**Product**
A wrist-driven prosthetic left hand for people who have a working wrist and part of a palm, but no fingers. Bending the wrist closes the hand. Each one is made to order for a single wearer, by volunteers.

**Why**
Wearers want to hold a bottle, a handlebar or a bag without a clinic's price or waiting time.

**The first wearer**
- Remaining palm: 45 mm broad, 25 mm thick, ending 50 mm ahead of the wrist axis
- Wrist 45 mm wide; forearm 60 mm wide at 90 mm behind the wrist axis
- Wrist bends 60° from a slightly raised rest position, and presses with up to 2.5 N m
- The fitter fastens the forearm with 50 mm hook-and-loop tape, cut at the fitting

**Goals**
- Four fingers and a thumb close fully within the wearer's 60°, and open by themselves
- Holds a full 330 ml bottle, 0.35 kg
- Withstands the wrist's full press
- The digits can be evened out at the fitting with a hand tool
- Whatever wears out can be changed without remaking the whole hand
- No hard point bears on the skin

**Limits**
- Wrist axis to longest fingertip: 170 mm at most, the length of the sound hand
- Overall length: 290 mm at most, to stay clear of the elbow
- Mass: 250 g at most
- Daily wear at 0 to 40 °C, with sweat and splashes

**Volume and cost**
- 40 hands a year, each scaled to its wearer
- Materials below US$50 a hand; no money for tooling

**Maker**
A volunteer workshop for desktop 3D printing, with a small laser cutter. It has no metalworking machines, and assembly is by hand tools.

**Design reasoning**

**What 60° of wrist can pull**

The wearer supplies an angle and a torque, and everything else follows from those. I have to turn at most 60° of wrist into 90° at each of two joints in four fingers, plus a thumb.

Rigid links from the forearm could do it, but they fix the ratio between a finger's two joints, so the finger cannot wrap round what it meets. A cord under both pivots lets the joints share the travel. I choose one tendon per digit and an elastic cord above the pivots to open it again.

The tendon runs a little over 5 mm below each pivot. Curling to 90° shortens its way by about 12.9 mm at the knuckle and 12.3 mm at the middle joint, so a finger needs 25 mm. The tendons must therefore cross well above the wrist. At 20 mm above the axis, 25 mm of draw would need 1.25 rad, or 72°, which the wearer doesn't have. I put the holes of the palm's cord bridge 30.6 mm above the axis. With the wrist resting at 15° of extension, 54° of flexion then draws about 26 mm.

The lever falls from about 31 mm at rest to 24 mm at full flexion. So 2.5 N m gives at most 2.5 / 0.024 = 104 N in all. I design for 111 N, or 22 N a tendon.

**The thumb has half as far to go**

The thumb pivots 36 mm ahead of the wrist, on an axis tipped up by 34°, and closes onto the side of the index finger. That takes up only about 12 mm of cord. A single tendon would shut it after some 24° of wrist and block the fingers half open. I run its tendon round the lower bar of the fingertip and back to the palm's rim, so two falls use up nearly the whole draw.

An equaliser between the tendons would let every digit find its own contact. It would have to swing through up to 25 mm, and at rest there are only about 24 mm between the tendon ends and the bridge. I leave it out, so the first digit to meet something hard limits the others. Whether all of them reach the bottle stays open until their contact angles on it are worked out.

**Joints without metal**

One-piece bending hinges would save pins. But a strip 1 mm thick and 10 mm long, bent through 90°, strains 1 × 1.57 / 20 = 8 %, far too much for PLA. I use pinned tongues and forks: tongues 6.6 mm wide in 7.2 mm slots, and 6 mm pins with 0.3 mm of running play.

The cost limit and the lack of metalworking decide the material. PLA is cheap, stiff and prints without a heated chamber, so shells, digits and pins are all PLA. Steel pins would have to be bought and cut for every wearer's scale. The printed pins lie on a flat, which also keys them, and are solid. Two 0.9 mm leaves at the end snap in and only retain; a core between them carries the load. In every pin I turn that core along the cord's pull, which in a straight digit is also the line of a hard push. The long pins end in a chamber in the middle knuckle lug, which opens to the front so that tweezers reach their barbs.

All five proximal segments are alike, 27 mm between pivots, printed lying on the underside. Index, ring and thumb share one fingertip; the middle finger has a longer one and the little finger a shorter one. The fingertips print on their backs, so the hooked pads rise free. A straight finger rests on stop faces about 6 mm above the pivot. The middle fingertip is 73.5 mm from its knuckle, so a push there arrives twelvefold. For that reason the tongue keeps its whole width at these faces, and the elastic's notch narrows between the fingertip's.

**Shells round a hand and a forearm**

The palm is an open arch, printed rim down, with walls of about 3 to 5 mm, thickening to about 8 mm over the strap. Its cord passages are 2 mm bores; the fingers' tendons turn on a 6 mm radius inside, and the supports stand only on the bed, so the passages stay clear. The roof is a flat-sided bed for a 38 mm hook-and-loop strap, held by three bought screws with wide washers. Felt 1.5 mm thick surrounds the heads, which stand 1.2 mm proud of the tape, and 3 mm foam covers both.

The gauntlet also prints rim down. Its inside is made of flats and round bends only, so foam cut flat by laser lies in it without creases. Two slots a side, 58 mm long, take the fitter's 50 mm tape; their edges are rounded by 0.6 mm, inside and out.

At the wrist, the palm's ears lie outside the gauntlet's. The 8 mm pins go in from inside, with heads 1 mm thick sunk flush and foam over them; round caps snap on outside. When an outer digit takes most of the pull, one side carries about 75 N. Acting 5.2 mm from the middle of a 5 mm seat, that gives a peak bearing pressure of about 16 MPa.

**Evening out five knots**

Nobody ties five knots to the same millimetre. Two millimetres of error is 2 / 25 of a finger's 180°, about 14°. So each tendon ends in a 5.5 mm square pin, drawn back by a 2.9 × 19 mm tapping screw in a common block. As set, each pin has 3 to 7 mm left to draw.

The block could be screwed down, but the deck is only 5 mm thick, so the screws would hold by a few turns right above the forearm. Instead it slides forward in a dovetail groove with a closed front end. Its foot bears there on about 18 mm², or 6 MPa. The tendons pull some 6 mm above that face, so the heel lifts with 111 × 6 / 20 = 33 N, shared by two lips. A separate cap closes the groove behind; it clips to a stud and carries none of the pull.

**Assembly and service**

1. Strap, washers, screws, felt and foam go into the palm.
2. The fingertips' pads are roughened and get two brushed coats of liquid rubber. Once dry, the fingertips are pinned to their segments. The fingers go between the lugs and the thumb into its fork. Two long pins enter from opposite sides, then the thumb's own pin.
3. The gauntlet goes between the ears, then the wrist pins and caps.
4. Block and cap slide in from behind, then the gauntlet's foam, the tensioner pins and their screws.
5. Elastics are tied with about 3 N, then the tendons at the rest angle, and the screws even them out.

The elastics tie round bars on the back of the palm, with a tunnel under each, so they can be changed with the strap in place.

**Does it answer the brief?**

No hand goes to a wearer until the cores of the long, thumb and short pins have carried a rider's lean on a handlebar, on the bench.

- Fit: met. Between the foams there are 49 mm for the palm, 47 mm at the wrist and 61 mm at 90 mm behind it. The strap leaves about 20 mm for the palm's thickness, and letting it out by 20 mm adds about 10 mm, for the 25 mm needed. The room runs at least 52 mm ahead of the axis, for the palm's 50 mm.
- Full closing within 60°: met by geometry, at 54°. The last millimetre of draw goes into stretch and play. That the elastics' 3 N open the hand isn't shown: the cords' drag in their passages must be measured.
- Bottle: to be tested. At 30° of wrist, 2.5 N m gives 17.5 N a tendon. On an 8.4 mm knuckle lever, less the elastic, that is about 1.9 N a fingertip. Four fingers, two faces and friction of 0.3 hold 4.5 N against the bottle's 3.4 N, before losses in the cord passages. Losing a quarter of that hold would drop the bottle, so I don't leave the pads as bare PLA but coat them with rubber.
- Handlebar and bag: not shown. The brief gives no load for either; I have to ask for both, then work out the pins and the fingers' hold.
- Full wrist press: to be tested. The block and wrist pins carry 111 N at about 6 and 16 MPa, against some 50 MPa for PLA, but one blocked digit can take most of it alone. The thumb's doubled cord would then load its bar with up to 222 N. That bar, the digits' pins and the block pulled at one side must be worked out for this before release.
- Evening out: met, with a screwdriver.
- Changing what wears out: met; the cords are knotted, the linings self-adhesive, the pads take a fresh coat, and the pins snap out.
- No hard point on the skin: to be tested. Foam covers every pin and screw head that faces it, but the 50 mm tape leaves 8 mm of each 58 mm slot uncovered. A sharp edge there could bear on the skin, so the slots are rounded on the inside too. Those edges are still bare, and wearing has to show that they leave no mark.
- Wrist to fingertip: met, 155 mm. Overall length: met, 257 mm at its longest, with the wrist straight.
- Mass: met on my estimate of 220 g; to be weighed.
- 0 to 40 °C, sweat and splashes: to be tested. PLA softens near 60 °C, so it stands 40 °C but not a hot car, of which the wearer must be warned; the felt, the foam, the pads' rubber coats and the zinc-plated screws have yet to prove themselves in sweat.
- Materials cost: not costed. PLA for all prints, shared digits and printed pins serve it, but the whole parts list must be priced against the US$50 before release.
- 40 hands a year, each to scale: not shown. Only the first wearer's sizes are drawn; plays, pilots and screws must keep their size when the rest is scaled, and the printing hours need adding up.

Some trade-offs remain. Thumb and index pads don't meet, so there is a key grip but no fingertip pinch. A hard push on a straight digit goes through the cores of the long pins or of the thumb's pin, and of the short pin at the middle joint. Laid across that load they would be only 1.8 mm deep; turned along it they are 5 mm deep, and 5 / 1.8 = 2.8 times as strong in bending. They are still the first thing I expect to break. On a handlebar such a break could mean a fall, so the load that breaks them must be found by test. And nothing stops the wrist at its rest angle: beyond it the tendons simply go slack.

design.py (build123d, millimetres) builds the pieces and their assembly, and ends with product, the parts list, where each made piece names the folder of its shop programs. Its other words: bodies: what moves as one, the first standing still; joins: how the copies of a body hold; joints: a tree, each at 0 in the pose drawn; holds_by: the pair that keeps a setting, or hand, or load; lifted: off the floor for this move; stops: copies that meet at the end of a range; couples: gears, screws, belts and cables; cables: drawn only; order: each copy with the way it comes from, and how far; show: about six seconds of the product at work; stands: false if it is held, hung or bolted down; mounted: what a wall, door or bench holds; yearly: how many are made in a year; spec: the ratings, loads, sizes and flows of such a product; tools: tool points with their payload. Part 1 of 2:

FILE: design.py
"""Bending the wrist draws five tendons that curl the digits; five elastic cords straighten them.
Palm and gauntlet have their origin on the wrist axis: x to the fingertips, z out of the back of the hand."""
from functools import cache
from math import cos, radians, sin, sqrt, tan

from build123d import *


WRIST_HEIGHT = 37.1
WRIST_REST = 15  # extension at which the tendons are tied off
THUMB_BASE_BENT, THUMB_TIP_BENT = 19, 12
WRIST_RANGE, CURL = 54, 90
THUMB_SHUT = (66.5, 46)  # base and tip joint when the thumb lies on the side of the curled index finger

# Hinges and snap pins
PLAY, RUN_PLAY, PUSH_PLAY = 0.4, 0.3, 0.2  # of pieces that pass; on a journal's diameter and at each side of a tongue; of a pin in its seat
LEAD_IN = 0.4
LUG_R = 7
RIM = -LUG_R  # underside of palm, gauntlet and fingers
TONGUE_W, TONGUE_R, TONGUE_TOP = 6.6, 5.5, 7.4
SLOT_W = TONGUE_W + 2 * RUN_PLAY
SLOT_DEPTH = LUG_R + PLAY
STOP = 3  # from a pivot to the shoulder that stops it at straight
PIN_D, WRIST_PIN_D = 6, 8
PIN_FLAT = {PIN_D: 2, WRIST_PIN_D: 2.2}  # from the axis to the flat that keys a pin and lies on the printer's bed
HEAD_W, HEAD_H, HEAD_PLAY = 7.6, 5.2, 0.3
FLUSH_HEAD, PROUD_HEAD, PROUD_SEAT = 1.8, 3.2, 1
LEAF_L, LEAF_T, LEAF_TOP, LEAF_SUNK, SLIT_W = 6.3, 0.9, 1.4, 0.4, 0.8  # going in, a leaf strains 1.2 % and its tip takes 0.45 of the slit
BARB_H, BARB_CATCH, BARB_LAND, BARB_L = 0.5, 0.35, 0.4, 1.3
BARB_ROOM, END_PLAY = 1, 0.3  # the room at each side lets tweezers in to release the barbs

# Digits
PROXIMAL_L, PROXIMAL_W, PROXIMAL_TOP, PROXIMAL_R = 27, 13.4, 6.6, 3.6
REAR_RIDGE_END, FRONT_RIDGE_START, RIDGE_RAMP = 11.5, 20.5, 1.5
UNDER_EDGE = 1
THROAT = (3.2, 5)  # cut back under the middle joint: along, up
TIP_W, TIP_TOP, CHEEK_R, KNEE_R = 15, 7, 3, 6
FORK_BARB_Y = BARB_L + END_PLAY - TIP_W / 2  # the face on which a pin catches in a fork
TIP_ROWS = [(-8, TIP_W, 2), (15, TIP_W, 2), (50, 13, 5.6)]  # x, width, radius of the upper edges
TIP_LENGTHS = {"short": 40.5, "medium": 43, "long": 46.5}
POCKET_X = {"short": 18, "medium": 18.5, "long": 20.5}
PAD_SLOPE, PAD_T, PAD_DROP, PAD_END_R, PAD_EDGE_R, PAD_L = 42, 9.6, 10.5, 5.6, 4.5, 38
POCKET_L, POCKET_W = 8.6, 7
BAR_W = 3
BAR_Z = TIP_TOP - BAR_W / 2
POST_D, POST_Z = 4, -2.7  # the lower bar, for the tendon
NOTCH_D, NOTCH_END = 4.2, 7.2
CORD_HOLE = 2
TENDON_D, ELASTIC_D = 0.9, 1.3
GROOVE_W, GROOVE_Z, ELASTIC_Z = 2.6, -4.4, 5  # the tendon's groove takes two lines side by side
KEEPER_X, KEEPER_TOP, KEEPER_R = (8.6, 16.5), -5.6, 0.7  # the floor that keeps the tendon in a segment
TENDON_Z = KEEPER_TOP + TENDON_D / 2
ELASTIC_BOW = ((-LUG_R, 0, 6), (PROXIMAL_L / 2, 0, 4.4), (PROXIMAL_L + LUG_R, 0, 6))  # over both pivots of a proximal segment
NOSE_GROOVE_R, NOSE_GROOVE_FLOOR, NOSE_GROOVE_ARC = 1.2, 4.9, (62, 20, -22)  # keeps the elastic on a tongue's nose as the joint bends

# Palm. Rows: x, thumb side, little-finger side, crown, fullness of the arch (0.55 an ellipse, 1 nearly square)
PALM_ROWS = [(1, -36, 36.5, 29, 0.69), (12, -37.2, 38.5, 29.3, 0.69), (23, -37.8, 39.7, 29, 0.69),
             (34, -37.7, 40, 27.8, 0.69), (45, -37.2, 40.3, 25.2, 0.71), (56, -37, 41.7, 20.3, 0.76),
             (67, -37.2, 45, 13.6, 0.88), (78, -37.5, 46.5, 8.6, 1)]
CAVITY_ROWS = [(0, -32.6, 33, 25.4, 0.69), (11, -34, 35.2, 25.7, 0.69), (22, -34.8, 36.7, 25.5, 0.69),
               (33, -32.4, 36.8, 24.2, 0.69), (44, -32, 37, 21.7, 0.71), (55, -33, 37.6, 17, 0.74),
               (66, -33, 40, 9.4, 0.8)]
CAVITY_FRONT = ((65, RIM - 3), (52, 26))  # x, z of its leaning front wall
CAVITY_W, CAVITY_CORNER_R = 76, 14
SKIN_EDGE = 0.6  # breaks the edges that face the wearer
KNUCKLE_X, KNUCKLE_Y, KNUCKLE_W, FINGER_PITCH = 81, 4.4, 82, 21
FINGERS = {"index": "medium", "middle": "long", "ring": "medium", "little": "short"}
FINGER_Y = {name: KNUCKLE_Y + (k - 1.5) * FINGER_PITCH for k, name in enumerate(FINGERS)}
DIGITS = {"thumb": "medium", **FINGERS}
BARB_CHAMBER_W = 3.6  # in the middle lug, open to the front
PALM_REAR = ((9.5, RIM), (9.5, 17), (4.5, 30))
PALM_Y = 1  # crest of the arch at the wrist
BRIDGE_X, BRIDGE_TOP, BRIDGE_TOP_W, BRIDGE_FOOT_W, BRIDGE_FOOT_Z = (2, 20), 34, 34, 48, 27
BRIDGE_PITCH, BRIDGE_HOLE_Z, BRIDGE_LIP_Z = (5.3, 7.5), 30.6, 28
BRIDGE_ROOT_Z, BRIDGE_CORNER_R, BRIDGE_EDGE_R = 21, 2.6, 2
MOUTHS = {"index": (67, -26.5), "middle": (68.5, -7), "ring": (68.5, 13), "little": (66, 31)}  # where a finger's elastic comes out
MOUTH_D, MOUTH_FLOOR, MOUTH_EDGE_R = 3.2, 7, 0.6
TENDON_HOLE_X, TENDON_HOLE_Y, TENDON_HOLE_D = 59.5, {"index": -25.5, "middle": -6.5, "ring": 11.5, "little": 27}, 3
TENDON_FOOT, TENDON_BEND_R = (-15, -6.8), 6  # from the knuckle: the corner at which a tendon's passage turns level
THUMB_TENDON_HOLE, THUMB_ELASTIC_HOLE = (31, -27), (37, -29.5)
THUMB_WAY_X, THUMB_WAY_Z, THUMB_BEND_R = -10.2, (4, -12.4), 2.6  # in the fork: the tendon goes down behind the slot, and out at the rim
THUMB_RIB, THUMB_ANCHOR = (2.5, 5), (3.8, -12)  # half axes of the rib round it; y, z of the hole in which its end is tied
CHANNEL_R, CHANNEL = 4.5, ((18, 0.5), (36, 0.8), (58, -0.6))  # shallow bed of each finger tendon: x, depth
TIES = {"thumb": (34, -20, 115), "index": (39, -9.5, 170), "ring": (39, 14, 195)}  # x, y, heading of each tie bar
TIE_OF = {"thumb": "thumb", "index": "index", "middle": "index", "ring": "ring", "little": "ring"}
TIE_SPAN, TIE_HOLE = 7.6, 3.2
THUMB_AT, THUMB_TILT, THUMB_HEADING = (36.2, -42.6, 3.5), 34, -97
THUMB_FORK_W, THUMB_ROOT, THUMB_BROW, THUMB_TOP = 22, 16, 4.5, 7.2
THUMB_BARB_Y = BARB_L + END_PLAY - THUMB_FORK_W / 2
THUMB_GUSSET, THUMB_EDGE_R, THUMB_BLEND_R = 8, (1.5, 4), 3

# Wrist
GAUNTLET_EAR_R, GAUNTLET_EAR_Y = 8, 31.7
PALM_EAR_R, PALM_EAR_T, PALM_EAR_WEB = 9.4, 4.8, (14, 3)
PALM_EAR_Y = GAUNTLET_EAR_Y + RUN_PLAY
CAP_D, CAP_T, CAP_EDGE_R = 15.6, 5.8, 2.4
CAP_FLOOR = CAP_T - BARB_L  # under the barbs
CAP_Y = PALM_EAR_Y + PALM_EAR_T + RUN_PLAY
WRIST_HEAD_D, WRIST_HEAD_T = 11, 1  # shank and head are both a push fit, so the ear's whole 5 mm hold the pin square

# Gauntlet
GAUNTLET_TOP = 20.5
GAUNTLET_ROWS = [(x, -half, half, GAUNTLET_TOP, full) for x, half, full in (
    (-105, 38.2, 0.68), (-86, 38.8, 0.68), (-67, 37.8, 0.69), (-48, 35.4, 0.72), (-29, 33, 0.76), (-10, 31.4, 0.81), (9, 31, 0.84))]
GAUNTLET_REAR, GAUNTLET_FRONT, WING_R, CUFF_EDGE_R = -102, -15, 5, 1.2
ARM_TOP, ARM_SHOULDER_Y, ARM_SLOPE, ARM_RADII = 17, 16.4, 35, (20, 10)  # the room for the forearm
ARM_HALF, ARM_FLARE = 26.7, 4.5  # its half width at the wrist axis, and the angle at which it widens
WRIST_SEAT_Y = ARM_HALF + WRIST_HEAD_T
DECK_TOP, DECK_W, DECK_FRONT, DECK_R = 22, 38, -17.5, 16
STRAP_SLOT_X, STRAP_SLOT_L, STRAP_SLOT_W, STRAP_SLOT_Z = -47, 58, 3.2, (6.6, -1.9)  # for 50 mm hook-and-loop tape, which is fitted on the wearer
SEAM = [(-71, 0), (-72.5, 12), (-76.5, 20), (-83, 25.5), (-92, 29.5), (-106, 32)]  # half of the dovetail cap's seam
DOVETAIL_CAP_REAR, SEAM_GAP, SLOT_EDGE_R = -91.5, 0.4, 0.6
DOVETAIL_W, DOVETAIL_DEPTH, DOVETAIL_ANGLE, DOVETAIL_LAND, DOVETAIL_PLAY = 12.6, 2.8, 32, 0.4, 0.2  # depth and flanks
CATCH_X, CATCH, CATCH_LAND, CATCH_RAMP, CATCH_LEAD, PRONG_T, PRONG_L = -46, 0.7, 0.6, 0.5, 2, 1.4, 10.5  # the ramp behind each barb lets go at a finger's pull
STUD_L, STUD_W = 4, 1.6  # on the groove's floor, under the block; the cap's prongs close round it

# Tensioner
BLOCK_REAR, BLOCK_L, BLOCK_W, BLOCK_H, BLOCK_R = -63, 24, 49, 9, 2.5
BLOCK_FRONT = BLOCK_REAR + BLOCK_L
BLOCK_WALL, BLOCK_FOOT_L, FOOT_HEEL = 3.6, BLOCK_L - LEAD_IN, 1.5  # the heel tapers, so that the foot's rear corners don't bear
FOOT_GAP = [(BLOCK_REAR, 6.4), (-62, 5.2), (-56, 5.2), (-52, 6.4), (BLOCK_FRONT, 6.4)]  # x, width: it passes the stud, and lets the cap's prongs spread
TENSION_Z = DECK_TOP + BLOCK_H / 2
TENSION_PITCH, TENSION_PIN_W, TENSION_PIN_L = 9.4, 5.5, 25.5
EYE_BACK, EYE_L, EYE_W = 3.8, 3.4, 2
TENSION_SET = {"thumb": -27, "index": -30.5, "middle": -29.5, "ring": -31, "little": -27.5}  # nose of each pin
SCREW_D, SCREW_HEAD_D, SCREW_HEAD_H, PILOT_D, CLEAR_D = 2.9, 5.5, 2.4, 2.3, 3.3  # No. 4 pan-head tapping screws
TENSION_SCREW_L, STRAP_SCREW_L, SCREW_PITCH, PILOT_DEPTH = 19, 8, 1.1, 17

# Foam and palm strap
FOAM_T = 3
LINER_OUTLINE = [(-99, -6), (-77, -6), (-77, 8.5), (-17, 8.5), (-17, -6), (6, -6), (6, 5), (-2, 8.5), (-8, 12.5), (-15, 17.5),
                 (-92, 17.5), (-95.5, 11), (-99, 6)]  # seen from the side; it leaves the strap slots open
STRAP_AT, STRAP_TILT = (14, PALM_Y, 22.6), 8  # rear edge of its crest
STRAP_W, STRAP_T, STRAP_R, STRAP_LAP, STRAP_PILE = 38, 1.5, 9, 42, 0.2
STRAP_SHOULDER, STRAP_HALF, STRAP_DEPTH, PALM_LINER_DEPTH = 18.5, 30.8, 28, 17
STRAP_SCREW_X, DIMPLE_D = (7.2, 30.8), 5  # at the sides, at the crest; the pilots show on the back of the palm
WAFER_D, WAFER_H = 6, 0.8  # the strap screws' low heads
WASHER_BORE, WASHER_D, WASHER_T, STRAP_SQUEEZE = 3.2, 9, 0.8, 0.4  # ISO 7093 M3, drawn into the tape that it clamps
FELT_T, FELT_HOLE_D = 1.5, 9.6


def across(y):
    """A sketch plane for side views (x, z) at that y; its normal points to -y."""
    return Plane.XZ.offset(-y)


THUMB_FORK = Location(THUMB_AT) * Rot(0, -THUMB_TILT, 0) * Rot(0, 0, THUMB_HEADING)
FORKS = {"thumb": THUMB_FORK, **{name: Location((KNUCKLE_X, y, 0)) for name, y in FINGER_Y.items()}}
SIDES = [Rot(turn, 0, 0) * Rot(0, 90, 0) for turn in (0, 180)]  # all pins turn their core to the load, and their leaves across it
SHORT_PIN_TURN = Rot(0, 0, 180) * Rot(0, 90, 0)
LANE = {name: k - 2 for k, name in enumerate(DIGITS)}
STRAP_PLACE = Location(STRAP_AT) * Rot(0, STRAP_TILT, 0)
STRAP_SEATS = [Location((STRAP_SCREW_X[1], 0, 0))] + [
    Location((STRAP_SCREW_X[0], side * (STRAP_SHOULDER + STRAP_HALF) / 2, (STRAP_SHOULDER - STRAP_HALF) / 2), (-45 * side, 0, 0))
    for side in (-1, 1)]


def at(place, x=0, y=0, z=0):
    return (place * Pos(x, y, z)).position


# ---------------------------------------------------------------- shared features
def pin_bore(y0, y1, d=PIN_D):
    """A bore along y that runs on a pin, with a lead-in at each mouth."""
    r = (d + RUN_PLAY) / 2
    with BuildPart() as tool:
        with BuildSketch():
            Polygon((0, y0), (r + LEAD_IN, y0), (r, y0 + LEAD_IN), (r, y1 - LEAD_IN), (r + LEAD_IN, y1), (0, y1), align=None)
        revolve(axis=Axis.Y)
    return tool.part


def pin_section(d, grow=0, head_d=None):
    """The D of a pin's shank, or of a round head on it, grown all round."""
    with BuildSketch() as section:
        Circle((head_d or d) / 2 + grow)
        with Locations((0, -PIN_FLAT[d] - grow)):
            Rectangle(3 * d, d, align=(Align.CENTER, Align.MAX), mode=Mode.SUBTRACT)
    return section.sketch


def head_section(grow=0, width=HEAD_W):
    """The oblong head of a digit's pin, grown all round."""
    with BuildSketch() as section:
        with Locations((0, -PIN_FLAT[PIN_D] - grow)):
            Rectangle(width + 2 * grow, HEAD_H + 2 * grow, align=(Align.CENTER, Align.MIN))
    return section.sketch


def core_half(d):
    return d / 2 - LEAF_SUNK - LEAF_T - SLIT_W


def snap_window(d, length):
    """The opening of the last wall, from y = 0 toward -y: its upper part holds the pin's core, and the barbs snap past its sides."""
    fit, ledge, step = PUSH_PLAY / 2, d / 2 - LEAF_SUNK + BARB_H - BARB_CATCH, LEAF_TOP + PUSH_PLAY
    with BuildPart() as tool:
        for y, grow in ((0, RUN_PLAY), (-RUN_PLAY, 0), (-length, 0)):
            half = [(ledge + grow, -PIN_FLAT[d] - fit - grow), (ledge + grow, step + grow),
                    (core_half(d) + fit + grow, step + grow), (core_half(d) + fit + grow, d / 2 + fit + grow)]
            with BuildSketch(across(y)):
                Polygon(*half, *[(-x, z) for x, z in half[::-1]], align=None)
        loft(ruled=True)
    return tool.part


def pin_seat(face_y, recess, wall_y, barb_y, room=4):
    """Room for a digit's pin that goes in toward -y at face_y: its head's recess, its bore, the last wall from wall_y on, and the room behind it."""
    with BuildPart() as tool:
        for y, lead in ((face_y - recess, 0), (face_y - LEAD_IN, 0), (face_y + 0.1, LEAD_IN), (face_y + room, LEAD_IN)):
            with BuildSketch(across(y)):
                add(head_section(HEAD_PLAY / 2 + lead))
        loft(ruled=True)
        with BuildSketch(across(face_y - recess)):
            add(pin_section(PIN_D, PUSH_PLAY / 2))
        extrude(amount=face_y - recess - wall_y)
        add(snap_window(PIN_D, wall_y - barb_y).moved(Pos(0, wall_y, 0)))
        with BuildSketch(across(barb_y)):
            add(head_section(HEAD_PLAY, PIN_D + 2 * (BARB_ROOM - HEAD_PLAY)))
        extrude(amount=room)
    return tool.part


def tongue_slot(way):
    """The slot of a fork, closed toward +x (way 1) or -x; the lip at its top is the stop."""
    slant = (TONGUE_R + RUN_PLAY) * sqrt(2)
    corners = [(-10, -10), (SLOT_DEPTH, -10), (SLOT_DEPTH, slant - SLOT_DEPTH), (STOP, slant - STOP), (STOP, 10), (-10, 10)]
    with BuildPart() as tool:
        with BuildSketch(Plane.XZ):
            Polygon(*[(way * x, z) for x, z in corners][::way], align=None)
        extrude(amount=SLOT_W / 2, both=True)
    return tool.part


def cord_path(points, bend_r=None):
    """Straight through two points, an arc through three, or straights with bends of that radius."""
    with BuildLine(mode=Mode.PRIVATE) as path:
        if bend_r:
            FilletPolyline(*points, radius=bend_r)
        elif len(points) == 2:
            Line(*points)
        else:
            ThreePointArc(*points)
    return path.wire()


def passage(*points, radius=CORD_HOLE / 2, bend_r=None):
    path = cord_path(points, bend_r)
    with BuildPart() as tool:
        with BuildSketch(Plane(path @ 0, z_dir=path % 0)):
            Circle(radius)
        sweep(path=path)
    return tool.part


def arch(rows):
    """A solid lofted through arches that stand on the rim."""
    sections = []
    for x, y0, y1, top, full in rows:
        crest, steps = (y0 + y1) / 2, (0, 0.8 * full * full, full)
        with BuildLine() as outline:
            Line((x, y0, RIM), (x, y1, RIM))
            for y in (y1, y0):
                Bezier(*[(x, y, RIM + f * (top - RIM)) for f in steps], *[(x, crest + f * (y - crest), top) for f in steps[::-1]])
        sections.append(Face(outline.wire()))
    with BuildPart() as solid:
        loft(sections)
    return solid.part


def dovetail(stations, floor=0, above=0):
    """A dovetail under the deck's face, through stations (x, growth of each flank); upright lands blunt its edges."""
    top, foot = DECK_TOP - DOVETAIL_LAND, DECK_TOP - DOVETAIL_DEPTH + DOVETAIL_LAND
    spread = (top - foot) * tan(radians(DOVETAIL_ANGLE))
    with BuildPart() as solid:
        for x, grow in stations:
            half = DOVETAIL_W / 2 + grow
            flank = [(half + spread, DECK_TOP - DOVETAIL_DEPTH - floor), (half + spread, foot), (half, top), (half, DECK_TOP + above)]
            with BuildSketch(Plane.YZ.offset(x)):
                Polygon(*flank, *[(-y, z) for y, z in flank[::-1]], align=None)
        loft(ruled=True)
    return solid.part


# ---------------------------------------------------------------- palm
@cache
def palm_skin():
    return arch(PALM_ROWS)


def skin_point(axis):
    """Where the axis leaves the back of the palm, and the skin's normal there."""
    return max(palm_skin().find_intersection_points(axis), key=lambda hit: hit[0].Z)


@cache
def on_palm(x, y, heading=0):
    """A place on the back of the palm: z out of the skin, x along the heading."""
    point, normal = skin_point(Axis((x, y, 0), (0, 0, 1)))
    side = Vector(-sin(radians(heading)), cos(radians(heading)), 0)
    return Plane(point, side.cross(normal), normal).location


def bridge_hole(digit, end, past=0):
    """The rear (0) or front (1) mouth of a tendon's passage in the bridge."""
    return Vector(BRIDGE_X[end] + past, PALM_Y + LANE[digit] * BRIDGE_PITCH[end], BRIDGE_HOLE_Z)


def channel_place(finger, x):
    """The skin under a finger's tendon, between the bridge and its hole."""
    start = bridge_hole(finger, 1)
    return on_palm(x, start.Y + (TENDON_HOLE_Y[finger] - start.Y) * (x - start.X) / (TENDON_HOLE_X - start.X))


def tendon_way(digit):
    """The corners and the bend radius of a tendon's way from the back of the palm down through its wall.

    It comes out level and low, so that its lever is longer at the knuckle than at the middle joint, and the knuckle leads.
    """
    if digit == "thumb":
        hole, z, bend_r = at(on_palm(*THUMB_TENDON_HOLE)), THUMB_WAY_Z[1], THUMB_BEND_R
        corners = [at(THUMB_FORK, THUMB_WAY_X, 0, height) for height in THUMB_WAY_Z]
    else:
        hole, z, bend_r = at(channel_place(digit, TENDON_HOLE_X)), TENDON_FOOT[1], TENDON_BEND_R
        corners = [at(FORKS[digit], TENDON_FOOT[0], 0, z)]
    return [hole + (hole - corners[0]).normalized() * CORD_HOLE, *corners, at(FORKS[digit], 1 - SLOT_DEPTH, 0, z)], bend_r


def elastic_way(digit):
    """Three points of the arc from over the pivot to the back of the palm."""
    start = at(FORKS[digit], 1 - STOP, 0, ELASTIC_Z)
    if digit == "thumb":
        return start, at(THUMB_FORK, -9.5, 3.5, 5.5), at(on_palm(*THUMB_ELASTIC_HOLE), 0.5, 1, 1.6)
    x, y = MOUTHS[digit]
    return start, Vector((start.X + x) / 2, (2 * start.Y + y) / 3, ELASTIC_Z + 0.5), Vector(x, y, MOUTH_FLOOR + 1.5)


def make_palm():
    """An arched shell, open below, with wrist ears, cord bridge, thumb fork and five knuckle lugs."""
    with BuildPart() as cavity:
        add(arch(CAVITY_ROWS))
        extrude(cavity.faces().sort_by(Axis.Z)[0], 3)
        for x, z in CAVITY_FRONT:
            with BuildSketch(Plane.XY.offset(z)):
                RectangleRounded(2 * x, CAVITY_W, CAVITY_CORNER_R)
        loft(mode=Mode.INTERSECT)
        # The roof is a bed on which the whole width of the strap lies
        with BuildSketch(Plane(STRAP_PLACE * Plane.YZ.location)) as bed:
            half = [(STRAP_SHOULDER, 0), (CAVITY_W / 2 + 2, STRAP_SHOULDER - CAVITY_W / 2 - 2), (CAVITY_W / 2 + 2, 10)]
            Polygon(*half, *[(-y, z) for y, z in half[::-1]], align=None)
            fillet(bed.vertices().group_by(Axis.Y)[1], STRAP_R)
        extrude(amount=CAVITY_FRONT[0][0], mode=Mode.SUBTRACT)
        with BuildSketch(Plane(THUMB_FORK * Pos(THUMB_WAY_X, 0, THUMB_WAY_Z[0]))):
            Ellipse(*THUMB_RIB)
        extrude(amount=2 * THUMB_WAY_Z[1] - THUMB_WAY_Z[0], mode=Mode.SUBTRACT)
    with BuildPart() as bridge:
        with BuildSketch(Plane.YZ.offset(BRIDGE_X[0])) as section:
            half = [(BRIDGE_FOOT_W / 2, BRIDGE_ROOT_Z), (BRIDGE_FOOT_W / 2, BRIDGE_FOOT_Z), (BRIDGE_TOP_W / 2, BRIDGE_HOLE_Z), (BRIDGE_TOP_W / 2 - 1, BRIDGE_TOP)]
            with Locations((PALM_Y, 0)):
                Polygon(*half, *[(-y, z) for y, z in half[::-1]], align=None)
            fillet(section.vertices().filter_by(lambda v: v.Y > BRIDGE_ROOT_Z + 0.1), BRIDGE_CORNER_R)
        extrude(amount=BRIDGE_X[1] - BRIDGE_X[0])
        fillet(bridge.edges().group_by(Axis.X)[-1].filter_by(lambda e: e.center().Z > BRIDGE_ROOT_Z + 0.1), BRIDGE_EDGE_R)
    with BuildPart() as thumb_fork:
        with BuildSketch(Plane.XZ):
            Circle(LUG_R)
            Polygon((-THUMB_ROOT, RIM - THUMB_GUSSET), (-THUMB_GUSSET, RIM - THUMB_GUSSET), (0, RIM), (THUMB_BROW, 0),
                    (THUMB_BROW, THUMB_TOP), (-THUMB_ROOT, THUMB_TOP), align=None)
        extrude(amount=THUMB_FORK_W / 2, both=True)
        for end, radius in zip((0, -1), THUMB_EDGE_R):
            fillet(thumb_fork.edges().filter_by(Axis.X).group_by(Axis.Z)[-1].sort_by(Axis.Y)[end], radius)
    with BuildPart() as ear:
        with BuildSketch(Plane.XZ):
            Circle(PALM_EAR_R)
            Polygon((0, RIM), (PALM_EAR_WEB[0], RIM), PALM_EAR_WEB, (0, PALM_EAR_R), align=None)
        extrude(amount=PALM_EAR_T)
        with BuildSketch(Plane.XY.offset(RIM)) as plan:
            Rectangle(2 * PALM_EAR_WEB[0], PALM_EAR_T, align=(Align.CENTER, Align.MAX))
            chamfer(plan.vertices(), PALM_EAR_T / 3)
        extrude(amount=PALM_EAR_R + 1 - RIM, mode=Mode.INTERSECT)
        add(pin_bore(-PALM_EAR_T, 0, WRIST_PIN_D), mode=Mode.SUBTRACT)
    with BuildPart() as palm:
        add(palm_skin())
        for finger in FINGERS:
            add(passage(*[at(channel_place(finger, x), z=CHANNEL_R - depth) for x, depth in CHANNEL], radius=CHANNEL_R), mode=Mode.SUBTRACT)
        add(bridge.part)
        # Rear edge; the top of the bridge overhangs it
        with BuildSketch(Plane.XZ):
            Polygon((-5, RIM), *PALM_REAR, (PALM_REAR[-1][0], 40), (-5, 40), align=None)
        extrude(amount=50, both=True, mode=Mode.SUBTRACT)
        with BuildSketch(Plane.YZ.offset(BRIDGE_X[0])):
            add(section.sketch_local)
            with Locations((PALM_Y, BRIDGE_LIP_Z)):
                Rectangle(BRIDGE_TOP_W, 10, align=(Align.CENTER, Align.MIN), mode=Mode.INTERSECT)
        extrude(amount=4)
        # Thumb fork, blended into the side
        add(thumb_fork.part.moved(THUMB_FORK))
        root = [edge.center() for edge in palm.edges(Select.NEW) if edge.center().Z > RIM + 0.1]
        split(bisect_by=Plane.XY.offset(RIM))
        fillet(palm.edges().filter_by(lambda e: any((e.center() - point).length < 0.01 for point in root)), THUMB_BLEND_R)
        add(cavity.part, mode=Mode.SUBTRACT)
        chamfer(palm.edges(Select.NEW), SKIN_EDGE)
        # Wrist ears
        for y in (PALM_EAR_Y + PALM_EAR_T, -PALM_EAR_Y):
            add(ear.part.moved(Pos(0, y, 0)))
        # Knuckle lugs
        with BuildSketch(across(KNUCKLE_Y)):
            with BuildLine():
                Polyline((KNUCKLE_X, LUG_R), (KNUCKLE_X - STOP, LUG_R), (KNUCKLE_X - STOP, RIM), (KNUCKLE_X, RIM))
                CenterArc((KNUCKLE_X, 0), LUG_R, -90, 180)
            make_face()
        extrude(amount=KNUCKLE_W / 2, both=True)
        for fork in FORKS.values():
            add(tongue_slot(-1).moved(fork), mode=Mode.SUBTRACT)
        for side in SIDES:
            seat = pin_seat(KNUCKLE_W / 2, PROUD_SEAT, (FINGER_PITCH - SLOT_W) / 2, BARB_CHAMBER_W / 2, BARB_CHAMBER_W / 2)
            add(seat.moved(Pos(KNUCKLE_X, KNUCKLE_Y, 0) * side), mode=Mode.SUBTRACT)
        with Locations((KNUCKLE_X + 5, KNUCKLE_Y, 0)):
            Box(10, BARB_CHAMBER_W, PIN_D + 2 * BARB_ROOM, mode=Mode.SUBTRACT)
            Box(1.6, BARB_CHAMBER_W, 2 * LUG_R, mode=Mode.SUBTRACT)  # blunts the chamber's upper and lower lips
        # Thumb pin, and the relief in which the bent thumb lies
        add(pin_seat(THUMB_FORK_W / 2, PROUD_SEAT, -SLOT_W / 2, THUMB_BARB_Y).moved(THUMB_FORK * SIDES[0]), mode=Mode.SUBTRACT)
        with Locations(THUMB_FORK * Pos(0, 0, RIM - 10)):
            Box(2 * SLOT_DEPTH, PROXIMAL_W + 2 * PLAY, 20, mode=Mode.SUBTRACT)
        # Cord passages, flared where a cord bends over their mouths
        with Locations(*[(x, y, MOUTH_FLOOR) for x, y in MOUTHS.values()]):
            Cylinder(MOUTH_D / 2, 15, align=(Align.CENTER, Align.CENTER, Align.MIN), mode=Mode.SUBTRACT)
        fillet(palm.edges(Select.NEW), MOUTH_EDGE_R)
        for digit in DIGITS:
            add(passage(bridge_hole(digit, 0, -0.5), bridge_hole(digit, 1, 0.5)), mode=Mode.SUBTRACT)
            with Locations(Plane(bridge_hole(digit, 0, -0.5), z_dir=bridge_hole(digit, 0, -0.5) - bridge_hole(digit, 1, 0.5))):
                CounterSinkHole(CORD_HOLE / 4, CORD_HOLE, 2, 70)
            corners, bend_r = tendon_way(digit)
            add(passage(*corners, bend_r=bend_r), mode=Mode.SUBTRACT)
            # Its last bend is open below, for threading
            with Locations(Location(corners[-1], FORKS[digit].orientation) * Pos(0, 0, CORD_HOLE / 4)):
                Box((corners[-1] - corners[-2]).length + CORD_HOLE - bend_r / 3, GROOVE_W, 4, align=(Align.MAX, Align.CENTER, Align.MAX), mode=Mode.SUBTRACT)
            add(passage(*elastic_way(digit)), mode=Mode.SUBTRACT)
        with Locations(*[channel_place(finger, TENDON_HOLE_X) * Pos(0, 0, LEAD_IN) for finger in FINGERS]):
            CounterSinkHole(CORD_HOLE / 8, TENDON_HOLE_D / 2 + LEAD_IN, 1, 100)
        add(passage(*[at(THUMB_FORK, x, *THUMB_ANCHOR) for x in (-LUG_R, -THUMB_ROOT)]), mode=Mode.SUBTRACT)
        # Tie bars for the elastics: a round tunnel under each, which is threaded from outside with the strap in place
        with Locations(*[on_palm(*tie) * Rot(90, 0, 90) for tie in TIES.values()]):
            Torus(TIE_SPAN / 2, TIE_HOLE / 2, mode=Mode.SUBTRACT)
        # Pilots for the strap screws
        for seat in STRAP_SEATS:
            with Locations(STRAP_PLACE * seat):
                Cylinder(PILOT_D / 2, 24, mode=Mode.SUBTRACT)
                Cone(SCREW_D / 2, SCREW_D / 2 - LEAD_IN, LEAD_IN, align=(Align.CENTER, Align.CENTER, Align.MIN), mode=Mode.SUBTRACT)
            axis = Axis(STRAP_PLACE * seat)
            with Locations(Plane(skin_point(axis)[0] + axis.direction * 0.3, z_dir=axis.direction)):
                CounterSinkHole(PILOT_D / 4, DIMPLE_D / 2, 2, 110)
    return palm.part


# ---------------------------------------------------------------- gauntlet
def forearm_room():
    """Flats and round bends only, so that a flat sheet of foam lies in it."""
    rear, front, floor = GAUNTLET_REAR - 5, GAUNTLET_EAR_R + 2, RIM - 3
    half = [ARM_HALF - x * tan(radians(ARM_FLARE)) for x in (rear, front)]
    foot = ARM_SHOULDER_Y + (ARM_TOP - floor) / tan(radians(ARM_SLOPE))
    with BuildPart() as room:
        with BuildSketch(Plane.YZ.offset(rear)) as roof:
            Polygon((-foot, floor), (foot, floor), (ARM_SHOULDER_Y, ARM_TOP), (-ARM_SHOULDER_Y, ARM_TOP), align=None)
            fillet(roof.vertices().group_by(Axis.Y)[-1], ARM_RADII[0])
        extrude(amount=front - rear)
        with BuildSketch():
            Polygon((rear, -half[0]), (front, -half[1]), (front, half[1]), (rear, half[0]), align=None)
        extrude(amount=30, both=True, mode=Mode.INTERSECT)
        fillet(room.edges().filter_by(lambda e: e.length > 100 and abs(e.center().Y) > ARM_HALF and e.center().Z > 0), ARM_RADII[1])
    return room.part


def skin_edges(part):
    return part.faces().filter_by(GeomType.BSPLINE).edges()


@cache
def cuff():
    """Gauntlet and dovetail cap as one shell, before the seam parts them."""
    with BuildPart() as deck:
        with BuildSketch(Plane.XY.offset(DECK_TOP)) as plan:
            with Locations((DECK_FRONT, 0)):
                Rectangle(DECK_FRONT - GAUNTLET_REAR - 2, DECK_W, align=(Align.MAX, Align.CENTER))
            fillet(plan.vertices().group_by(Axis.X)[-1], DECK_R)
        extrude(amount=-8)
        fillet(deck.edges().group_by(Axis.Z)[-1], 0.8)
    with BuildPart() as shell:
        add(arch(GAUNTLET_ROWS))
        add(deck.part)
        with BuildSketch(Plane.XZ):
            Circle(GAUNTLET_EAR_R + 0.5)
        extrude(amount=GAUNTLET_EAR_Y, both=True)
        with BuildSketch(Plane.XZ) as side:
            with BuildLine():
                toe = (sqrt(GAUNTLET_EAR_R ** 2 - RIM ** 2), RIM)
                Polyline((GAUNTLET_FRONT, GAUNTLET_TOP - 2), (GAUNTLET_FRONT, 30), (GAUNTLET_REAR + 18, 30), (GAUNTLET_REAR, 6), (GAUNTLET_REAR, RIM), toe)
                ThreePointArc(toe, (GAUNTLET_EAR_R, 0), (0, GAUNTLET_EAR_R))
                Bezier((0, GAUNTLET_EAR_R), (GAUNTLET_FRONT / 4, GAUNTLET_EAR_R), (GAUNTLET_FRONT, GAUNTLET_TOP - 5.5), (GAUNTLET_FRONT, GAUNTLET_TOP - 2))
            make_face()
            fillet(side.vertices().group_by(Axis.X)[0], WING_R)
        extrude(amount=50, both=True, mode=Mode.INTERSECT)
        add(forearm_room(), mode=Mode.SUBTRACT)
        # Round the outer edges at both ends
        outside = skin_edges(shell.part)
        rear = [e for e in outside if e.center().X < DOVETAIL_CAP_REAR - 2]
        front = [e for e in outside if e.center().X > DECK_FRONT + 1 and e.center().Z > GAUNTLET_EAR_R + 2]
        fillet(rear + front, CUFF_EDGE_R)
    return shell.part


def behind_seam(gap):
    with BuildSketch() as plan:
        with BuildLine():
            seam = Spline(*[(x - gap, -y) for x, y in SEAM[:0:-1]], *[(x - gap, y) for x, y in SEAM])
            Line(seam @ 1, seam @ 0)
        make_face()
    return plan.sketch


def make_gauntlet():
    """The forearm shell: strap slots, wrist ears, and a dovetail groove whose closed end takes the pull of the tendons."""
    mouth = SEAM[0][0]
    groove = [(mouth - 3, DOVETAIL_PLAY + 2 * LEAD_IN), (mouth + 0.5, DOVETAIL_PLAY), (BLOCK_FRONT, DOVETAIL_PLAY)]
    with BuildPart() as seat:
        with BuildSketch(across(0)):
            add(pin_section(WRIST_PIN_D, PUSH_PLAY / 2))
        extrude(amount=CAP_Y - WRIST_SEAT_Y)
        with BuildSketch(across(0)):
            add(pin_section(WRIST_PIN_D, PUSH_PLAY / 2, WRIST_HEAD_D))
        extrude(amount=-2 * WRIST_HEAD_T)
        chamfer(seat.edges().filter_by(GeomType.CIRCLE).group_by(Axis.Y)[1].group_by(SortBy.RADIUS)[0], RUN_PLAY)
    with BuildPart() as gauntlet:
        add(cuff())
        extrude(behind_seam(0), amount=30, both=True, mode=Mode.SUBTRACT)
        fillet(gauntlet.edges(Select.NEW).filter_by(lambda e: e in skin_edges(gauntlet.part)), SLOT_EDGE_R)
        add(dovetail(groove, PLAY, 1), mode=Mode.SUBTRACT)
        with BuildSketch(Plane.XY.offset(DECK_TOP - PLAY)) as stud:
            with Locations((CATCH_X - CATCH_RAMP, 0)):
                Rectangle(STUD_L, STUD_W, align=(Align.MAX, Align.CENTER))
            chamfer(stud.vertices().group_by(Axis.X)[0], LEAD_IN)
        extrude(amount=-DOVETAIL_DEPTH)
        rim = gauntlet.faces().filter_by(Plane.XY).group_by(Axis.Z)[0].edges()
        chamfer(rim.filter_by(GeomType.LINE).sort_by(SortBy.LENGTH)[-2:], SKIN_EDGE)
        with BuildSketch(Plane.XZ):
            with Locations(*[(STRAP_SLOT_X, z) for z in STRAP_SLOT_Z]):
                SlotOverall(STRAP_SLOT_L, STRAP_SLOT_W)
        extrude(amount=50, both=True, mode=Mode.SUBTRACT)
        # Round the slots' edges outside, and inside, where the tape leaves some of them bare
        outside = gauntlet.edges(Select.NEW).filter_by(GeomType.BSPLINE).filter_by(lambda e: e in skin_edges(gauntlet.part))
        walls = [*gauntlet.faces().filter_by(GeomType.PLANE), *gauntlet.faces().filter_by(GeomType.CYLINDER)]
        inside = [e for wall in walls for ring in wall.inner_wires() for e in ring.edges() if abs(e.center().Y) > ARM_SHOULDER_Y]
        fillet([*outside, *inside], SLOT_EDGE_R)
        for side in SIDES:
            add(seat.part.moved(side * Pos(0, -WRIST_SEAT_Y, 0)), mode=Mode.SUBTRACT)
    return gauntlet.part


def make_dovetail_cap():
    """Fills the gauntlet's rear bay; its tongue shuts the groove behind the tensioner block, and its prongs catch on the stud."""
    shoulder, root, nose = BLOCK_FRONT - BLOCK_FOOT_L - END_PLAY, CATCH_X - PRONG_L, CATCH_X + CATCH_LAND + CATCH_LEAD
    inner = STUD_W / 2 + DOVETAIL_PLAY
    outer = inner + PRONG_T
    tongue = [(SEAM[0][0] - 4, 0), (shoulder - LEAD_IN, 0), (shoulder, -LEAD_IN)]
    with BuildPart() as cap:
        add(cuff())
        extrude(behind_seam(SEAM_GAP), amount=30, both=True, mode=Mode.INTERSECT)
        split(bisect_by=Plane.YZ.offset(DOVETAIL_CAP_REAR))
        add(dovetail(tongue))
        with BuildSketch(Plane.XY.offset(DECK_TOP)):
            Polygon((shoulder, 0), (root, 0), (root, inner - LEAD_IN), (root + LEAD_IN, inner), (CATCH_X - CATCH_RAMP, inner),
                    (CATCH_X, inner - CATCH), (CATCH_X + CATCH_LAND, inner - CATCH), (nose, inner), (nose, outer - LEAD_IN),
                    (nose - CATCH_LEAD, outer), (shoulder, outer), align=None)
            mirror(about=Plane.XZ)
        extrude(amount=-DOVETAIL_DEPTH)
        chamfer(cap.edges().filter_by(Axis.Y).group_by(Axis.X)[-1], 2 * LEAD_IN)
    return cap.part


def make_tensioner_block():
    """Five square bores, which end in pyramids so that they print upright without support."""
    bore, floor, heel = TENSION_PIN_W + PLAY, BLOCK_REAR + BLOCK_WALL, BLOCK_FRONT - BLOCK_FOOT_L
    stations = ((floor - (bore - PILOT_D) / 2, PILOT_D), (floor, bore), (BLOCK_FRONT - LEAD_IN, bore), (BLOCK_FRONT, bore + 2 * LEAD_IN))
    with BuildPart() as block:
        with BuildSketch(Plane.YZ.offset(BLOCK_REAR)):
            with Locations((0, TENSION_Z)):
                RectangleRounded(BLOCK_W, BLOCK_H, BLOCK_R)
        extrude(amount=BLOCK_L)
        chamfer(block.edges().group_by(Axis.X)[0], LEAD_IN)
        add(dovetail([(heel, -LEAD_IN), (heel + FOOT_HEEL, 0), (BLOCK_FRONT - LEAD_IN, 0), (BLOCK_FRONT, -LEAD_IN)]))
        with BuildSketch(Plane.XY.offset(DECK_TOP)):
            Polygon(*[(x, -width / 2) for x, width in FOOT_GAP], *[(x, width / 2) for x, width in FOOT_GAP[::-1]], align=None)
        extrude(amount=-DOVETAIL_DEPTH, mode=Mode.SUBTRACT)
        for lane in LANE.values():
            for x, size in stations:
                with BuildSketch(Plane.YZ.offset(x)):
                    with Locations((lane * TENSION_PITCH, TENSION_Z)):
                        Rectangle(size, size)
            loft(ruled=True, mode=Mode.SUBTRACT)
            with Locations(Location((BLOCK_REAR, lane * TENSION_PITCH, TENSION_Z), (0, -90, 0))):
                CounterSinkHole(CLEAR_D / 2, CLEAR_D / 2 + 0.3, BLOCK_WALL + 1, 90)
    return block.part


def make_tensioner_pin():
    """Its nose is the origin: an eye for the tendon in front, a pilot for the screw behind."""
    with BuildPart() as pin:
        with BuildSketch() as plan:
            Rectangle(TENSION_PIN_L, TENSION_PIN_W, align=(Align.MAX, Align.CENTER))
            fillet(plan.vertices().group_by(Axis.X)[-1], 1.5)
        extrude(amount=TENSION_PIN_W / 2, both=True)
        chamfer(pin.edges().filter_by(Plane.XY), 0.3)
        with BuildSketch():
            with Locations((-EYE_BACK, 0)):
                SlotOverall(EYE_L, EYE_W)
        extrude(amount=TENSION_PIN_W, both=True, mode=Mode.SUBTRACT)
        with Locations(Location((-TENSION_PIN_L, 0, 0), (0, -90, 0))):
            CounterSinkHole(PILOT_D / 2, SCREW_D / 2, PILOT_DEPTH, 90)
    return pin.part


# ---------------------------------------------------------------- digits
def make_proximal():
    """The knuckle pivot is the origin."""
    corner, shoulder = TONGUE_R / sqrt(2), sqrt(TONGUE_R ** 2 - STOP ** 2)
    heel, front, wrap = 2 * corner + RIM, PROXIMAL_L - SLOT_DEPTH, NOSE_GROOVE_FLOOR + NOSE_GROOVE_R
    with BuildPart() as segment:
        # Both tongues, with their stop shoulders
        with BuildSketch(Plane.XZ):
            with BuildLine():
                Polyline((PROXIMAL_L + STOP, shoulder), (PROXIMAL_L + STOP, TONGUE_TOP), (FRONT_RIDGE_START, TONGUE_TOP),
                         (FRONT_RIDGE_START - RIDGE_RAMP, TONGUE_TOP - RIDGE_RAMP), (REAR_RIDGE_END + RIDGE_RAMP, TONGUE_TOP - RIDGE_RAMP),
                         (REAR_RIDGE_END, TONGUE_TOP), (-STOP, TONGUE_TOP), (-STOP, shoulder))
                ThreePointArc((-STOP, shoulder), (-TONGUE_R, 0), (-corner, -corner))
                Polyline((-corner, -corner), (-heel, RIM), (PROXIMAL_L + heel, RIM), (PROXIMAL_L + corner, -corner))
                ThreePointArc((PROXIMAL_L + corner, -corner), (PROXIMAL_L + TONGUE_R, 0), (PROXIMAL_L + STOP, shoulder))
            make_face()
        extrude(amount=TONGUE_W / 2, both=True)
        chamfer(segment.edges().filter_by(Plane.XZ), LEAD_IN)
        # The stop faces keep the tongue's whole width
        with Locations((-STOP / 2, 0, 0), (PROXIMAL_L + STOP / 2, 0, 0)):
            Box(STOP, TONGUE_W, TONGUE_TOP - LEAD_IN, align=(Align.CENTER, Align.CENTER, Align.MIN))
        # Body, cut back under the middle joint
        with BuildSketch(Plane.YZ.offset(SLOT_DEPTH)) as section:
            with Locations((0, RIM)):
                Rectangle(PROXIMAL_W, PROXIMAL_TOP - RIM, align=(Align.CENTER, Align.MIN))
            fillet(section.vertices().group_by(Axis.Y)[-1], PROXIMAL_R)
            chamfer(section.vertices().group_by(Axis.Y)[0], UNDER_EDGE)
        body = extrude(amount=front - SLOT_DEPTH, mode=Mode.PRIVATE)
        add(body.split(Plane((front - THROAT[0], 0, RIM), z_dir=(-THROAT[1], 0, THROAT[0]))))
        with Locations((0, 0, 0), (PROXIMAL_L, 0, 0)):
            add(pin_bore(-TONGUE_W / 2, TONGUE_W / 2), mode=Mode.SUBTRACT)
        # Upper passage and nose grooves for the elastic
        add(passage(*ELASTIC_BOW), mode=Mode.SUBTRACT)
        for x, way in ((0, -1), (PROXIMAL_L, 1)):
            arc = [(x + way * wrap * cos(radians(a)), 0, wrap * sin(radians(a))) for a in NOSE_GROOVE_ARC]
            add(passage(*arc, radius=NOSE_GROOVE_R), mode=Mode.SUBTRACT)
        # Groove for the tendon, closed in the middle by a keeper with rounded ends
        with BuildSketch(Plane.XZ):
            with Locations((PROXIMAL_L / 2, GROOVE_Z)):
                Rectangle(PROXIMAL_L + 2 * LUG_R, 3, align=(Align.CENTER, Align.MAX))
            with Locations((sum(KEEPER_X) / 2, KEEPER_TOP)):
                Trapezoid(KEEPER_X[1] - KEEPER_X[0] + 3 * CORD_HOLE, CORD_HOLE, 45, align=(Align.CENTER, Align.MIN))
                RectangleRounded(KEEPER_X[1] - KEEPER_X[0], 3, KEEPER_R, align=(Align.CENTER, Align.MAX), mode=Mode.SUBTRACT)
        extrude(amount=GROOVE_W / 2, both=True, mode=Mode.SUBTRACT)
    return segment.part


def fingertip(size):
    """The middle pivot is the origin. After printing, the pad is brushed with liquid rubber."""
    end = Plane(Location((TIP_LENGTHS[size] - PAD_T / 2, 0, -PAD_DROP), (0, PAD_SLOPE, 0)))
    with BuildPart() as pad:
        with BuildSketch(end):
            with Locations((PAD_T / 2, 0)):
                RectangleRounded(PAD_L, TIP_W + 0.1, PAD_END_R, align=(Align.MAX, Align.CENTER))
        extrude(amount=PAD_T / 2, both=True)
        fillet(pad.edges().filter_by(end), PAD_EDGE_R)
    with BuildPart() as tip:
        with BuildSketch(Plane.XZ) as side:
            with BuildLine():
                Polyline((0, RIM), (TIP_LENGTHS[size], RIM), (TIP_LENGTHS[size], TIP_TOP), (-LUG_R, TIP_TOP), (-LUG_R, 0))
                CenterArc((0, 0), LUG_R, 180, 90)
            make_face()
            fillet(side.vertices().group_by(Axis.Y)[-1].sort_by(Axis.X)[0], CHEEK_R)
        extrude(amount=TIP_W / 2, both=True)
        chamfer(tip.edges().filter_by(Axis.X).group_by(Axis.Z)[0], UNDER_EDGE)
        split(bisect_by=end, keep=Keep.BOTTOM)
        add(pad.part)
        for x, width, radius in TIP_ROWS:
            with BuildSketch(Plane.YZ.offset(x)):
                with Locations((0, TIP_TOP)):
                    RectangleRounded(width, 40, radius, align=(Align.CENTER, Align.MAX))
        loft(ruled=True, mode=Mode.INTERSECT)
        # Round the knee between the back and the pad
        with BuildSketch(Plane.XZ):
            crown = end.from_local_coords((0, 0, PAD_T / 2))
            knee = crown.X - (TIP_TOP - crown.Z) / tan(radians(PAD_SLOPE))
            with BuildLine():
                arc = CenterArc((knee - KNEE_R * tan(radians(PAD_SLOPE / 2)), TIP_TOP - KNEE_R), KNEE_R + 0.05, 90 - PAD_SLOPE, PAD_SLOPE)
                Polyline(arc @ 1, (knee + 2, TIP_TOP + 4), arc @ 0)
            make_face()
        extrude(amount=TIP_W, both=True, mode=Mode.SUBTRACT)
        add(tongue_slot(1), mode=Mode.SUBTRACT)
        add(pin_seat(TIP_W / 2, FLUSH_HEAD, -SLOT_W / 2, FORK_BARB_Y).moved(SHORT_PIN_TURN), mode=Mode.SUBTRACT)
        # Notch for the elastic, narrow between the two stop faces, and the pocket with a bar for each cord
        with BuildSketch():
            notch = NOTCH_END - NOTCH_D / 2
            Polygon((STOP, CORD_HOLE / 2), (STOP, -CORD_HOLE / 2), (notch, -NOTCH_D / 2), (notch, NOTCH_D / 2), align=None)
            with BuildLine():
                end_arc = CenterArc((notch, 0), NOTCH_D / 2, -90, 180)
                Line(end_arc @ 1, end_arc @ 0)
            make_face()
            with Locations((POCKET_X[size], 0)):
                RectangleRounded(POCKET_L, POCKET_W, 0.6)
        extrude(amount=8, both=True, mode=Mode.SUBTRACT)
        with BuildSketch(Plane.XZ):
            with Locations((POCKET_X[size], BAR_Z)):
                RectangleRounded(BAR_W, BAR_W, 0.8)
            with Locations((POCKET_X[size], POST_Z)):
                Circle(POST_D / 2)
        extrude(amount=POCKET_W / 2, both=True)
        pocket = POCKET_X[size] - POCKET_L / 2 + 0.5
        add(passage((STOP + 0.5, 0, ELASTIC_Z), (pocket, 0, ELASTIC_Z)), mode=Mode.SUBTRACT)
        # The tendon's way widens toward the lower bar, so that a line can run round it and back
        with BuildSketch(Plane.XZ):
            Polygon((LUG_R, RIM), (pocket, RIM), (pocket, POST_Z + POST_D / 2), (LUG_R, KEEPER_TOP + CORD_HOLE), align=None)
            with Locations((SLOT_DEPTH, KEEPER_TOP)):
                RectangleRounded(pocket, 3, KEEPER_R, align=(Align.MIN, Align.MAX), mode=Mode.SUBTRACT)
        extrude(amount=GROOVE_W / 2, both=True, mode=Mode.SUBTRACT)
    return tip.part


def make_short_fingertip():
    return fingertip("short")


def make_medium_fingertip():
    return fingertip("medium")


def make_long_fingertip():
    return fingertip("long")


# ---------------------------------------------------------------- pins, caps, screws
def snap_shank(d, barb_at):
    """Under the head is the origin; it points to -y. Core, leaves and barbs all stand on the flat on which it is printed.

    The journal has no taper: the core keeps its full diameter into the last wall and carries the load there, and the sunk leaves only retain.
    """
    r, leaf, core = d / 2, d / 2 - LEAF_SUNK, core_half(d)
    root, barb, tip = LEAF_L - barb_at, -barb_at, -barb_at - BARB_L
    with BuildPart() as shank:
        with BuildSketch(across(0)):
            Circle(r)
        extrude(amount=barb_at)
        with BuildSketch(across(barb)):
            Ellipse(leaf + BARB_H, r - PUSH_PLAY / 2)
        extrude(amount=BARB_L)
        split(bisect_by=Plane.XY.offset(-PIN_FLAT[d]))
        # Sunk sides, the barbs' lead-in, and the slits
        with BuildSketch():
            Polygon((leaf, root), (leaf, barb), (r + 1, barb), (r + 1, root + 1 + LEAF_SUNK), align=None)
            Polygon((leaf, tip), (leaf + 2 * BARB_H, tip), (leaf + 2 * BARB_H, tip + 2 * (BARB_L - BARB_LAND)), align=None)
            with Locations((core + SLIT_W / 2, tip)):
                SlotOverall(2 * (root - tip) + SLIT_W, SLIT_W, rotation=90)
            mirror(about=Plane.YZ)
        extrude(amount=d, both=True, mode=Mode.SUBTRACT)
        # The leaves are lower than the core
        with Locations((0, root, LEAF_TOP)), GridLocations(2 * core + r, 0, 2, 1):
            Box(r, 2 * LEAF_L, r, align=(Align.CENTER, Align.MAX, Align.MIN), mode=Mode.SUBTRACT)
    return shank.part

def digit_pin(grip, head):
    with BuildPart() as pin:
        add(snap_shank(PIN_D, grip + END_PLAY))
        with BuildSketch(across(0)):
            add(head_section())
        extrude(amount=-head)
        chamfer(pin.edges().group_by(Axis.Y)[-1], LEAD_IN)
    return pin.part


def make_short_pin():
    return digit_pin(TIP_W / 2 - FLUSH_HEAD - FORK_BARB_Y, FLUSH_HEAD)


def make_medium_pin():
    return digit_pin(THUMB_FORK_W / 2 - PROUD_SEAT - THUMB_BARB_Y, PROUD_HEAD)


def make_long_pin():
    return digit_pin((KNUCKLE_W - BARB_CHAMBER_W) / 2 - PROUD_SEAT, PROUD_HEAD)


def make_wrist_pin():
    """Its wide, thin head lies flush in the gauntlet's ear, under the foam."""
    with BuildPart() as pin:
        add(snap_shank(WRIST_PIN_D, CAP_Y + CAP_FLOOR - WRIST_SEAT_Y))
        with BuildSketch(across(0)):
            add(pin_section(WRIST_PIN_D, head_d=WRIST_HEAD_D))
        extrude(amount=-WRIST_HEAD_T)
    return pin.part


def make_wrist_cap():
    with BuildPart() as cap:
        with BuildSketch(Plane.XZ) as half:
            room = WRIST_PIN_D / 2 + BARB_ROOM
            Polygon((0, 0), (CAP_D / 2, 0), (CAP_D / 2, CAP_T), (room, CAP_T), (room, CAP_FLOOR), (0, CAP_FLOOR), align=None)
            fillet(half.vertices().group_by(Axis.Y)[-1].sort_by(Axis.X)[-1], CAP_EDGE_R)
            chamfer(half.vertices().group_by(Axis.Y)[0].sort_by(Axis.X)[-1], LEAD_IN)
        revolve(axis=Axis.Z)
        add(snap_window(WRIST_PIN_D, CAP_FLOOR).moved(Rot(-90, 0, 0)), mode=Mode.SUBTRACT)
    return cap.part


def tapping_screw(length, point_d, point_l, head_d, head_h, cross):
    r = SCREW_D / 2
    with BuildPart() as screw:
        with BuildSketch(Plane.XZ) as half:
            Polygon((0, -length), (point_d / 2, -length), (r, point_l - length), (r, 0), (head_d / 2, 0), (head_d / 2, head_h), (0, head_h), align=None)
            fillet(half.vertices().group_by(Axis.Y)[-1].sort_by(Axis.X)[-1], 0.55 * head_h)
        revolve(axis=Axis.Z)
        with BuildSketch(Plane.XY.offset(head_h)):
            Rectangle(cross, 0.6)
            Rectangle(0.6, cross)
        extrude(amount=-1.3, mode=Mode.SUBTRACT)
    return screw.part


def make_tension_screw():
    return tapping_screw(TENSION_SCREW_L, 0.6, 0.8 * SCREW_D, SCREW_HEAD_D, SCREW_HEAD_H, 2.8)


def make_strap_screw():
    """Blunt, and it ends below the back of the palm."""
    return tapping_screw(STRAP_SCREW_L, PILOT_D, SCREW_PITCH / 2, WAFER_D, WAFER_H, 2)


def make_strap_washer():
    with BuildPart() as washer:
        with BuildSketch():
            Circle(WASHER_D / 2)
            Circle(WASHER_BORE / 2, mode=Mode.SUBTRACT)
        extrude(amount=WASHER_T)
    return washer.part


# ---------------------------------------------------------------- foam and strap
def liner_back():
    """The adhesive face of the gauntlet's liner."""
    with BuildPart() as outline:
        with BuildSketch(Plane.XZ):
            Polygon(*LINER_OUTLINE, align=None)
        extrude(amount=50, both=True)
    return Shell([piece for face in forearm_room().faces() if (common := face & outline.part) for piece in common.faces()])


def make_gauntlet_liner():
    with BuildPart() as liner:
        add(Solid.thicken(liner_back(), -FOAM_T))
    return liner.part


def strap_loop(inset, depth=STRAP_DEPTH):
    """The outline of the closed palm strap, moved in by inset."""
    slant = inset * tan(radians(22.5))
    half = [(STRAP_HALF - inset, inset - depth), (STRAP_HALF - inset, STRAP_SHOULDER - STRAP_HALF - slant), (STRAP_SHOULDER - slant, -inset)]
    with BuildSketch() as loop:
        Polygon(*half, *[(-y, z) for y, z in half[::-1]], align=None)
        fillet(loop.vertices(), STRAP_R - inset)
    return loop.sketch


def make_palm_strap():
    """Double-sided hook-and-loop tape, clamped to its bed in the arch; its ends close under the wearer's palm, and let out by 20 mm."""
    with BuildPart() as strap:
        for side, depth in ((-1, STRAP_DEPTH), (1, STRAP_DEPTH + STRAP_T + STRAP_PILE)):
            with BuildSketch(Plane.YZ):
                add(strap_loop(0, depth))
                add(strap_loop(STRAP_T, depth), mode=Mode.SUBTRACT)
                keep = [(0, 1), (0, -depth / 2), (-STRAP_LAP / 2, -depth / 2), (-STRAP_LAP / 2, -40), (40, -40), (40, 1)]
                Polygon(*[(side * y, z) for y, z in keep][::side], align=None, mode=Mode.INTERSECT)
            extrude(amount=STRAP_W)
        with Locations(*STRAP_SEATS):
            Hole(CLEAR_D / 2, STRAP_T)
    return strap.part


def palm_lining(inset, thickness):
    """A layer inside the strap's upper half."""
    with BuildPart() as layer:
        with BuildSketch(Plane.YZ):
            add(strap_loop(inset))
            add(strap_loop(inset + thickness), mode=Mode.SUBTRACT)
            Rectangle(2 * STRAP_HALF, 2 * PALM_LINER_DEPTH, mode=Mode.INTERSECT)
        extrude(amount=STRAP_W)
    return layer.part


def make_relief_pad():
    """Firm self-adhesive felt round the washers; it stands higher than the screw heads."""
    with BuildPart() as pad:
        add(palm_lining(STRAP_T, FELT_T))
        with Locations(*STRAP_SEATS):
            Hole(FELT_HOLE_D / 2, STRAP_T + FELT_T + 1)
    return pad.part


def make_palm_liner():
    """Unbroken foam over the felt and the screw heads, for the back of the hand."""
    return palm_lining(STRAP_T + FELT_T, FOAM_T)


# ---------------------------------------------------------------- places
PALM = Location((0, 0, WRIST_HEIGHT))
GAUNTLET = PALM * Rot(0, WRIST_REST, 0)
BENT = {digit: (THUMB_BASE_BENT, THUMB_TIP_BENT) if digit == "thumb" else (0, 0) for digit in DIGITS}
PROXIMAL = {digit: PALM * FORKS[digit] * Rot(0, BENT[digit][0], 0) for digit in DIGITS}
TIP = {digit: PROXIMAL[digit] * Pos(PROXIMAL_L, 0, 0) * Rot(0, BENT[digit][1], 0) for digit in DIGITS}
TENSIONER = {digit: GAUNTLET * Pos(0, LANE[digit] * TENSION_PITCH, TENSION_Z) for digit in DIGITS}
SHORT_PINS = {digit: TIP[digit] * SHORT_PIN_TURN * Pos(0, TIP_W / 2 - FLUSH_HEAD, 0) for digit in DIGITS}
STRAP_WASHERS = [PALM * STRAP_PLACE * seat * Location((0, 0, STRAP_SQUEEZE - STRAP_T), (180, 0, 0)) for seat in STRAP_SEATS]


# ---------------------------------------------------------------- cords
def xyz(vector):
    return [round(v, 3) for v in vector]


def toward(place, x=0, y=0, z=0):
    return [round(v, 6) for v in at(place, x, y, z) - at(place)]


def run(body, place, points):
    return [(body, at(place, *point)) for point in points]


def along(way, *shares):
    return [cord_path(way) @ share for share in shares]


def knot(x, z, d, turns, way=1):
    """The turns of a clinch knot round a cord that lies along x, from its cut tail on."""
    steps = [(x + way * d * k / 4, d * cos(radians(90 * k)), z + d * sin(radians(90 * k))) for k in range(4 * turns)]
    return [(x - way * d, 2.2 * d, z + d / 2), *steps]
